We keep hearing the same thing from labs that build glassware set-ups in fume hoods and on lattice frames: the ordinary cast bosshead is too bulky where rods run close together. I'd like a compact double bosshead, one small block that joins two stand rods, either crossed at a right angle or as a T. Their rods are steel, 10, 12, 12.7 and 13 mm. It has to go onto a frame that's already built, without pulling rods out, and you must be able to set one rod and leave it alone while you adjust the other. Loosened just enough to slide, it mustn't drop off the rod.

People work it in nitrile gloves. Tightened by hand it should hold 50 N along a rod, and 300 N after a nip with the 3 mm hex key (ISO 2936) that's already in their kits. Crossed rods should sit square within 1 degree. Ready to take a rod, everything should fit in a 45 mm cube, and it should weigh no more than 35 g, because dozens hang on one light frame. Frames stay up for years, and get wiped with water, mild detergent and 70% ethanol. No grease, please.

We expect to sell about 1,500 a year at around €40, so I want it made for under €15. You know our set-up: a general machine shop with saws, presses, mills, lathes and a small welding bay, plus outside firms for castings, mouldings, sheet work, springs, fasteners, plating and anodising. Use whichever suits.

**Design reasoning**

**What the joint has to do**

The rods span 10 to 13 mm and must enter sideways. Each needs its own clamp. I assume 0.3 N m from gloved fingers and 1.5 N m from a 3 mm key, on a dry thread (force = torque / (0.2 × diameter)), with friction of 0.15 at the rod. The worst case for the body is both clamps keyed and left for years.

**Decisions**

1. **One slot across each end, a quarter turn apart.** Closed cross-holes would be stiffer, but a rod could then only enter end-on. One screw squeezing both rods would save a part, but easing one rod would free the other. So there are two open slots and two screws.

2. **Screws radial, not in line with the body.** With slots opening at the side and a screw in each end, the length is a 10 mm web, two 13.2 mm slots and two 5.3 mm threaded walls: 47 mm. Two 4.5 mm heads make it 56 mm, over the 45 mm limit. With the slots open at the ends and the screws radial, the body is 37.4 mm long: two 13.7 mm slots and a 10 mm web.

3. **Round aluminium body, 25 mm across.** A square block of the same width adds about 12 g and would break the 35 g limit. The round body weighs about 22 g; in steel it would be about 65 g. Plastic would creep under a lasting clamp. I choose 6061-T6, which is free of stress corrosion under such a load, and clear anodise it.

4. **A vee seat under a lip.** A seat bored to one radius would fit only one rod size, and a flat wall would give a single line of contact. The seat is a 136° vee with a 4.5 mm root radius. Rods of 10 to 13 mm all rest on both flanks, along lines about 21 mm long, which set the rod square. A clamped rod's axis lies 6.5 mm below the end face, so the two axes are 24.4 mm apart and 13 mm rods clear each other by 11.4 mm.

5. **The lip keeps an eased rod in.** The mouth is 13.2 mm wide, and the seat is undercut 1.4 mm behind the lip. With the screw half a turn back, the tip has moved 0.5 mm and the rod slides, but the gap between lip and tip is still too narrow for it to leave. The margin is about 0.5 mm on a 13 mm rod and a little more on thinner ones, and it takes about a full turn to free any of them. An undercut of 0.8 mm under a 13.4 mm mouth would leave a margin of only 0.1 mm, and little more than half a turn would free a 13 mm rod. The deeper undercut needs the seat 6.5 mm from the end face: at 5 mm the lip would be 0.4 mm thick, and here it is 1.9 mm.

6. **An axial bore for the T.** A 13.1 mm bore runs right through. The crossbar lies in one slot and the stem enters from the other end until it meets the crossbar. That end's screw presses the stem against the bore wall in the web and the shallow notch that the bore leaves in the lip. The tip pushes between these two supports.

7. **M6 × 1 screws.** Fingers give 300 / (0.2 × 6) = 250 N at the tip; the key gives 1,250 N. Along a rod in the vee, the hold is 0.15 × force × (1 + 1/cos 22°): 78 N and 390 N. A T's stem bears on one line opposite the tip, so it gets 0.15 × force × 2: 75 N and 375 N. M8 would hold a keyed stem at only 281 N, short of 300. M5 would raise the clamp force, and with it the body's stress, by a fifth, which the body can't spare (see the weak spots).

8. **Nearly five turns of thread.** The wall beside the slot is 5.3 mm thick, less a 0.5 mm countersink. At 1,250 N, the shear over a cylinder 5 mm across and 4.8 mm long is 1,250 / 75 = 17 MPa.

9. **A small knurled head with a hex socket.** A thumb screw with a 24 mm head would leave 5.9 mm between its rim and a 13 mm rod in the other slot: too little for gloved fingers. Ours is 10.4 mm across and leaves 12.7 mm. Its axis is 6.5 mm from the end face, level with a clamped rod's, so the head's rim lies 1.3 mm inside that face. A stock M6 socket cap screw is cheaper but takes a 5 mm key. The knurl has sunk diamonds, which leave no raised points to tear gloves.

10. **Stainless 303 for the screws.** Aluminium screws would save about 7 g, but aluminium galls in aluminium and the socket and tip would wear. Stainless runs dry in the anodised thread, and 303 machines freely.

11. **Machined, not cast.** A die with side cores for the crossing slots might cost €15,000, or €10 on each of the first year's 1,500 pieces. That is two thirds of the cost aim, with bore and threads still to cut. Bar stock, two like ends, one screw design and no springs or pads serve the €15 better.

**Making the body**

- Turn from 25 mm bright bar, leaving the outside diameter as bought. Face, drill and ream the bore, round the rims to 0.5 mm, part off. Reaming comes before slotting so that the cut is unbroken.
- Mill each slot with the cutter's axis along the slot, the body lying in bored vise jaws. The undercut then needs no special tool. The tightest inside radius is 4.5 mm, so an 8 mm cutter fits; it needs more than 25 mm of flute.
- In a jig, drill 5 mm, countersink and tap M6 at each end.
- Tumble, wash, clear anodise.

**Making the screws**

- Turn from bar, roll the knurl, cut the thread into a 2.5 mm relief under the head, part off.
- Hold in tapped soft jaws; face, drill the pilot and broach the hexagon. The pilot runs deeper than the socket, for chips.
- Tumble, wash, passivate.

**Bought parts**

None. Rods and key are the customer's.

**Putting it together**

1. Clear chips, gauge both threads, and try slots and bore with a 13 mm pin.
2. Leave threads, seats and tips dry.
3. Run in the lower screw from outside, then the upper one at 90° to it.
4. On samples, clamp two rods and measure squareness and slip. Bag.

**Check against the brief**

- Rods of 10 to 13 mm: met. A 13 mm rod has 0.2 mm of play in the mouth and 0.1 mm in the bore. On a 10 mm rod the head is still 2.6 mm off the body.
- Fits a built frame: met for adding a cross rod, as the block goes onto a frame rod from the side and the cross rod is laid in. Missed for two rods that are both fixed already, as the slots open at opposite ends. A T's stem has to enter end-on. Slots opening at the side would take crossed rods that are both fixed, but not within 45 mm (decision 2). I need your answer before release: is it enough for you that one rod can still be moved?
- Rods set separately: met, each has its own screw.
- Stays on the rod when eased: to be tested. The margin at half a turn is about 0.5 mm at 13 mm, and the rod is held for about a full turn. Past that it is free and could let glassware fall, so the instructions say to ease a screw by half a turn and no more.
- 45 mm cube: met; 36.7 × 36.7 × 37.4 mm with both screws backed out to admit rods.
- 35 g: met at 33 g, with about 22 g in the body and 10 g in the screws.
- 50 N by hand, 300 N with the key: to be tested. Worked values at the worst place, a T's stem, are 75 N and 375 N.
- Square within 1 degree: to be tested.
- Gloves and 3 mm key: the socket fits the key; grip in gloves is to be tested.
- Cleaning: met on the surfaces, as anodised aluminium and stainless 303 withstand water, mild detergent and 70% ethanol. Damp in the dry threads could corrode the aluminium against the stainless and seize the screw; that isn't shown, and needs a long test with wetted joints. Bleach and alkali attack aluminium, so the instructions forbid them.
- Years under clamp, no grease: alloy and dry thread chosen for it; to be tested.
- Under €15: not costed. Decision 11 lists the choices that serve it. Machining times and prices for bar and anodising must be added up before release.

**Weak spots**

- With a 6 mm web between slots 12 mm deep and both screws keyed, I estimate a local peak near 230 MPa where the bore meets a slot floor, against a least yield of 240. So the web is 10 mm. The metal from a slot's floor to the far end face is then 23.7 mm deep, not 18 mm. Pull and bending together go as 4/depth + 6 × lever/depth², with a lever of about 7 mm from rod to floor: 0.246 against 0.352, or 0.7 times. That makes the peak 160 MPa at best, as the metal nearest the floor takes more than its share. This is to be tested.
- Nothing limits the key's torque, and a heavy pull will spread the mouth for good. The rod could then drop, and glassware with it. The body should stand 3 N m, twice the assumed nip, and that is missed: the peak would be 320 MPa at best. Before release, a shape or alloy that stands it within 35 g has to be worked out; the model doesn't have it. The instructions forbid a pull harder than the assumed nip.
- The bore is round, so a thin stem in a T can rock when only finger-tight. A T must always be keyed. That falls short of a joint set by hand, so the bore needs a seat with two lines of contact, still to be designed.
- Nothing stops a screw from being wound right out and lost. It needs a stop that acts only once the tip is flush with the slot's wall; the model has none yet.

design.py (build123d, millimetres) builds the pieces and their assembly, and ends with product, the parts list, where each made piece names the folder of its shop programs. Its other words: bodies: what moves as one, the first standing still; joints: a tree, each at 0 in the pose drawn; after: joints that move first; holds_by: the pair that keeps a setting, or hand, or load; loose: taken away before the rest moves; stops: copies that meet at the end of a range; order: each copy with the way it comes from, and how far; show: about six seconds of the product at work; stands: false if it is held, hung or bolted down; comes_out: pulls right out; prop: only held or worked on; yearly: how many are made in a year; spec: the ratings, loads, sizes and flows of such a product.

FILE: design.py
"""Compact double bosshead: joins two stand rods of 10 to 13 mm, crossed or as a T."""
from math import cos, pi, radians, sin, tan

from build123d import *

BODY_MATERIAL = "aluminium 6061-T6"  # clear anodised; free of stress corrosion under a lasting clamp load
SCREW_MATERIAL = "stainless steel 303"  # runs dry in the anodised thread

# Body
BODY_D, BODY_L, RIM_R = 25, 37.4, 0.5  # leaves a 10 mm web between the slots
BORE_D = 13.1  # a sliding fit for the largest stem rod of a T joint; it notches both lips
FLOOR_R = 7.2  # the slot's floor, and its flat wall from the body's axis
LIP, LIP_R = 6, 1  # from the body's axis: the mouth passes a 13 mm stand rod, and the lip holds it for a full turn of the screw
SEAT_H = 6.5  # a clamped rod's axis, from the end face
SEAT_R, FLANK = 4.5, 22  # a vee with a round root: rods of 10 to 13 bear on both flanks, clear of the lip
SCREW_H = 6.5  # a screw's axis, from the end face: level with a clamped rod's
SINK_D = 7  # countersink that starts the screw on the round wall

# Knurled screw
THREAD_D, PITCH = 6, 1  # ISO metric M6; the jaw holds nearly five full turns
CREST_PLAY, FLANK_PLAY = 0.04, 0.08  # off the screw's major and pitch diameters: class 6g, with room for the body's anodising
SHANK_L = 12.5  # run right in, the tip reaches the body's axis
TIP_C = 0.8  # chamfer round a flat tip
NECK_D, NECK_L, NECK_R = 4.6, 2.5, 1  # thread relief
HEAD_D, HEAD_H, HEAD_C = 10.4, 4.5, 0.5
KNURL_PITCH, KNURL_ANGLE, KNURL_DEPTH = 1.2, 30, 0.3  # rolled, with sunk diamonds: DIN 82 RGV
KNURL_MOUTH, KNURL_FLOOR = 0.95, 0.2  # a pit's size, as shares of its diamond
KNURL_TEETH, KNURL_ROW = round(pi * HEAD_D / KNURL_PITCH), KNURL_PITCH / 2 / tan(radians(KNURL_ANGLE))
SOCKET_AF, SOCKET_SINK_D = 3.05, 3.7  # for a 3 mm hex key, ISO 2936
SOCKET_H = 4
PILOT_D, PILOT_H, DRILL_POINT = 3.1, 4.5, 118  # with chip room for the broach
POINT_H = PILOT_D / 2 / tan(radians(DRILL_POINT / 2))

# Stand rod: the end of the upright that carries the bosshead
ROD_D, ROD_L, ROD_C = 12, 35, 0.5  # laboratory rod 12

# The slot's outline: across the slot toward the screw, and depth from the end face
COS, SIN = cos(radians(FLANK)), sin(radians(FLANK))
SEAT_X = -(FLOOR_R - SEAT_R) / COS - SEAT_R * COS
LIP_H = SEAT_H - (FLOOR_R - LIP * COS) / SIN - LIP_R * tan(radians(FLANK / 2))
LIP_END = (-LIP, LIP_H)
FLANK_START = (-LIP - LIP_R * (1 - COS), LIP_H + LIP_R * SIN)
SEAT_START = (SEAT_X, SEAT_H - SEAT_R * SIN)
SEAT_END = (SEAT_X, SEAT_H + SEAT_R * SIN)
FLOOR_START = (-FLOOR_R * COS, SEAT_H + FLOOR_R * SIN)
FLOOR_END = (FLOOR_R, SEAT_H)

# Setting
ROD_X = -(FLOOR_R - ROD_D / 2) / COS  # the axis of a rod that lies on both flanks
ON_ROD = ROD_X + ROD_D / 2
UPPER_GAP = 1  # from the body to the head
LOWER_GAP = ON_ROD + SHANK_L - BODY_D / 2  # backed out to bear on the upright rod

# The two ends are alike, a quarter turn apart
LOWER_END = Plane(origin=(0, 0, 0), x_dir=(1, 0, 0), z_dir=(0, -1, 0))
UPPER_END = Plane(origin=(0, 0, BODY_L), x_dir=(0, -1, 0), z_dir=(1, 0, 0))


def screw_plane(end, gap=0):
    """On that end's screw axis, gap outside the body, facing out."""
    return Plane(end.from_local_coords((BODY_D / 2 + gap, SCREW_H)), x_dir=end.z_dir, z_dir=end.x_dir)


def make_body():
    with BuildPart() as body:
        with BuildSketch():
            Circle(BODY_D / 2)
        extrude(amount=BODY_L)
        fillet(body.edges().filter_by(GeomType.CIRCLE), RIM_R)
        Hole(BORE_D / 2)
        for end in (LOWER_END, UPPER_END):
            with BuildSketch(end):  # rod slot
                with BuildLine():
                    Polyline(FLOOR_END, (FLOOR_R, 0), (-LIP, 0), LIP_END)
                    RadiusArc(LIP_END, FLANK_START, -LIP_R)
                    Line(FLANK_START, SEAT_START)
                    RadiusArc(SEAT_START, SEAT_END, SEAT_R)
                    Line(SEAT_END, FLOOR_START)
                    RadiusArc(FLOOR_START, FLOOR_END, FLOOR_R)
                make_face()
            extrude(amount=BODY_D, both=True, mode=Mode.SUBTRACT)
            with Locations(screw_plane(end)):  # tapped hole
                CounterSinkHole(THREAD_D / 2, SINK_D / 2, depth=BODY_D / 2, counter_sink_angle=90)
    return body.part


def knurl_pit():
    """One sunk diamond in the head's rim, on the x axis."""
    with BuildPart() as pit:
        for depth, share in ((0, KNURL_MOUTH), (KNURL_DEPTH, KNURL_FLOOR)):
            across, along = share * KNURL_PITCH / 2, share * KNURL_ROW
            with BuildSketch(Plane.YZ.offset(HEAD_D / 2 - depth)):
                Polygon((across, 0), (0, along), (-across, 0), (0, -along))
        loft()
    return pit.part


def make_knurled_screw():
    """The head stands on z = 0 and the shank points down."""
    pit = knurl_pit()
    with BuildPart() as screw:
        with BuildSketch(Plane.XZ) as outline:
            Rectangle(HEAD_D / 2, HEAD_H, align=Align.MIN)  # head
            chamfer(outline.vertices().group_by(Axis.X)[-1], HEAD_C)
            Rectangle(THREAD_D / 2, SHANK_L, align=(Align.MIN, Align.MAX))  # shank
            chamfer(outline.vertices().group_by(Axis.Y)[0].sort_by(Axis.X)[-1], TIP_C)
            Rectangle(NECK_D / 2 + NECK_R, NECK_R, align=(Align.MIN, Align.MAX))  # blend under the head
            with Locations((NECK_D / 2 + NECK_R, -NECK_L / 2)):  # thread relief
                SlotOverall(NECK_L, 2 * NECK_R, rotation=90, mode=Mode.SUBTRACT)
        revolve(axis=Axis.Z)
        for row in range(-2, 3):  # knurl, in staggered rows
            with Locations((0, 0, HEAD_H / 2 + row * KNURL_ROW)), PolarLocations(0, KNURL_TEETH, row * 180 / KNURL_TEETH):
                add(pit, mode=Mode.SUBTRACT)
        with Locations((0, 0, HEAD_H)):  # pilot hole
            CounterSinkHole(PILOT_D / 2, SOCKET_SINK_D / 2, depth=PILOT_H, counter_sink_angle=90)
        with Locations((0, 0, HEAD_H - PILOT_H - POINT_H / 2)):
            Cone(0, PILOT_D / 2, POINT_H, mode=Mode.SUBTRACT)
        with BuildSketch(Plane.XY.offset(HEAD_H)):  # hexagon socket
            RegularPolygon(SOCKET_AF / 2, 6, major_radius=False)
        extrude(amount=-SOCKET_H, mode=Mode.SUBTRACT)
    return screw.part


def make_stand_rod():
    """Its end stands on z = 0."""
    with BuildPart() as rod:
        with BuildSketch():
            Circle(ROD_D / 2)
        extrude(amount=ROD_L)
        chamfer(rod.edges().filter_by(GeomType.CIRCLE), ROD_C)
    return rod.part


BODY = Pos(Z=max(0, ROD_D / 2 - SEAT_H))  # raised only if a seated rod stands proud of the end face
UPPER = Plane(BODY * screw_plane(UPPER_END, UPPER_GAP).location)
LOWER = Plane(BODY * screw_plane(LOWER_END, LOWER_GAP).location)
ROD = Plane(BODY.position + (ROD_X, -BODY_D / 2, SEAT_H), x_dir=(1, 0, 0), z_dir=(0, 1, 0))  # along the whole lower seat

if __name__ == "__main__":
    body, screw, rod = make_body(), make_knurled_screw(), make_stand_rod()
    assembly = Compound(children=[
        BODY * body,  # Body-1
        Location(UPPER) * screw,  # Knurled screw-1
        Location(LOWER) * screw,  # Knurled screw-2
        Location(ROD) * rod,  # Stand rod-1
    ])

SCREWS = {"lower screw": ("Knurled screw-2", LOWER, LOWER_GAP), "upper screw": ("Knurled screw-1", UPPER, UPPER_GAP)}

# Places of a screw's tip, from the body's axis
OFF, OPEN, HOME = BODY_D / 2, FLOOR_R, BODY_D / 2 - SHANK_L

# Clamping
FREE_NMM, FINGER_NMM, KEY_NMM = 5, 300, 1500
NUT_FACTOR = 0.2  # dry thread and tip: fingers clamp with 250 N, the key with 1250 N, which puts at least 160 MPa in the web
STIFFNESS = 10000  # N/mm, of jaws, screw and rod together
BREAKAWAY = 0.6  # of the tightening torque
ROD_N = 1.8  # the weight of a steel rod 200 long
ROD_OUT, SLIDE_N = 30, 0.05  # the upright rod's way out of the slot, and its drag there


def angle(name, tip):
    """How far that screw turns in from its setting, until its tip is at that place."""
    return round((HOME + SCREWS[name][2] - tip) / PITCH * 360)


def wind_up(torque):
    """How far a screw turns on after it has met the rod."""
    return round(torque / (NUT_FACTOR * THREAD_D) / STIFFNESS / PITCH * 360)


def on_screw(act, name, curve, against="the mating rod in its seat", **what):
    """An act on that screw's head; curve gives the torque against the angle."""
    copy, at, _ = SCREWS[name]
    return {"act": act, "grip": copy, "at": at.from_local_coords((HEAD_D / 2, 0, HEAD_H / 2)), "hold": "Body-1",
            "by": [[copy, "Body-1"], against], "curve": curve, "source": "worked", **what}


def run_screw(act, name, *tips):
    """The screw runs free between two places of its tip."""
    start, end = (angle(name, tip) for tip in tips)
    return on_screw(act, name, [[start, FREE_NMM], [end, FREE_NMM]], "drag of the dry thread", joint=name, **{"from": start, "to": end})


def clamp(act, curve, **what):
    """The lower screw presses the upright rod into its seat."""
    by = [["Knurled screw-2", "Stand rod-1"], ["Stand rod-1", "Body-1"], ["Knurled screw-2", "Body-1"]]
    return on_screw(act, "lower screw", curve, by=by, joint="lower screw", **{"from": curve[0][0], "to": curve[-1][0]}, **what)


def put_rod(act, travel, newtons, **what):
    """Rod and body go together freely, under the weight of what is carried."""
    return {"act": act, "mate": "rod 12", "by": ["weight"], "curve": [[0, newtons], [travel, newtons]], "source": "worked", **what}


FINGER_TURN, KEY_TURN = wind_up(FINGER_NMM), wind_up(KEY_NMM)
TIGHTEN = [[0, FREE_NMM], [FINGER_TURN, FINGER_NMM]]
SOCKET = LOWER.from_local_coords((0, 0, HEAD_H))

product = {
    "name": "Double bosshead with knurled screws",
    "yearly": 1500,
    "pieces": {
        "Body": {"folder": "body", "material": BODY_MATERIAL, "finish": "aluminium", "threads": [
            {"male": False, "d": THREAD_D, "pitch": PITCH, "from": screw_plane(end).origin, "to": end.from_local_coords((FLOOR_R, SCREW_H))}
            for end in (UPPER_END, LOWER_END)]},
        "Knurled screw": {"folder": "knurled_screw", "material": SCREW_MATERIAL, "finish": "stainless steel", "threads": [
            {"male": True, "d": THREAD_D, "pitch": PITCH, "from": [0, 0, -NECK_L], "to": [0, 0, -SHANK_L]}]},
        "Stand rod": {"bought": "stand rod 12", "material": "stainless steel 304", "finish": "stainless steel", "prop": True},
    },
    "bodies": {"body": ["Body-1"], **{name: [copy] for name, (copy, _, _) in SCREWS.items()}, "upright rod": ["Stand rod-1"]},
    "joints": [*({"name": name, "type": "screw", "on": "body", "moves": name, "at": at.origin, "axis": -at.z_dir, "pitch": PITCH,
                  "range": [angle(name, OFF), angle(name, HOME)], "comes_out": True} for name, (_, at, _) in SCREWS.items()),
               {"name": "upright rod", "type": "slide", "on": "body", "moves": "upright rod", "at": ROD.origin, "axis": ROD.z_dir,
                "range": [0, ROD_OUT], "loose": True, "after": {"lower screw": angle("lower screw", OPEN)},
                "holds_by": ["Knurled screw-2", "Stand rod-1"]}],
    "stops": [{"joint": name, "at": angle(name, HOME), "between": [copy, "Body-1"]} for name, (copy, _, _) in SCREWS.items()],
    "order": [{"put": ["Body-1"]}, {"put": ["Stand rod-1"], "from": ROD.z_dir, "travel": ROD_OUT},
              *({"put": [copy], "from": at.z_dir, "travel": SHANK_L} for copy, at, _ in SCREWS.values())],
    "show": [{"move": {name: angle(name, OPEN) for name in SCREWS}, "seconds": 2},
             *({"move": {"upright rod": place}, "seconds": 1} for place in (ROD_OUT, 0)),
             {"move": {name: 0 for name in SCREWS}, "seconds": 2}],
    "stands": False,  # it hangs on the stand's rod
    "spec": {
        "size": [None, None, BODY_L], "grams": 33,
        "mates": [["Body-1", "rod 12"]],
        "wetted": [], "meets": ["water", "ethanol"], "range_c": [-20, 121],
        "loads": [{"joint": name, "newton_metres": KEY_NMM / 1000} for name in SCREWS],
        "acts": [
            *(run_screw(f"open {name}", name, HOME + gap, OPEN) for name, (_, _, gap) in SCREWS.items()),
            {"act": "slide the upright rod into its slot", "joint": "upright rod", "from": ROD_OUT, "to": 0, "grip": "Stand rod-1",
             "at": ROD.from_local_coords((ROD_D / 2, 0, (BODY_D + ROD_L) / 2)), "hold": "Body-1", "by": [["Stand rod-1", "Body-1"]],
             "curve": [[ROD_OUT, SLIDE_N], [0, SLIDE_N]], "source": "worked"},
            run_screw("run the lower screw up to the rod", "lower screw", OPEN, ON_ROD),
            clamp("tighten on the upright rod", TIGHTEN),
            put_rod("lay in the cross rod", SEAT_H + FLOOR_R, ROD_N, hold="Body-1"),
            put_rod("or push the stem of a T into the bore", BODY_L - SEAT_H - ROD_D / 2, ROD_N, hold="Body-1"),
            run_screw("run the upper screw up to the rod", "upper screw", OPEN, ON_ROD),
            on_screw("tighten on the cross rod or stem", "upper screw", TIGHTEN, mate="rod 12"),
            clamp("secure each screw with the hex key, always on a T", [[FINGER_TURN, FINGER_NMM], [KEY_TURN, KEY_NMM]], at=SOCKET),
            clamp("ease with the hex key", [[KEY_TURN, BREAKAWAY * KEY_NMM], [FINGER_TURN, BREAKAWAY * FINGER_NMM]], at=SOCKET),
            clamp("release the rod to move or remove it", [[FINGER_TURN, BREAKAWAY * FINGER_NMM], [0, FREE_NMM]]),
        ],
    },
}
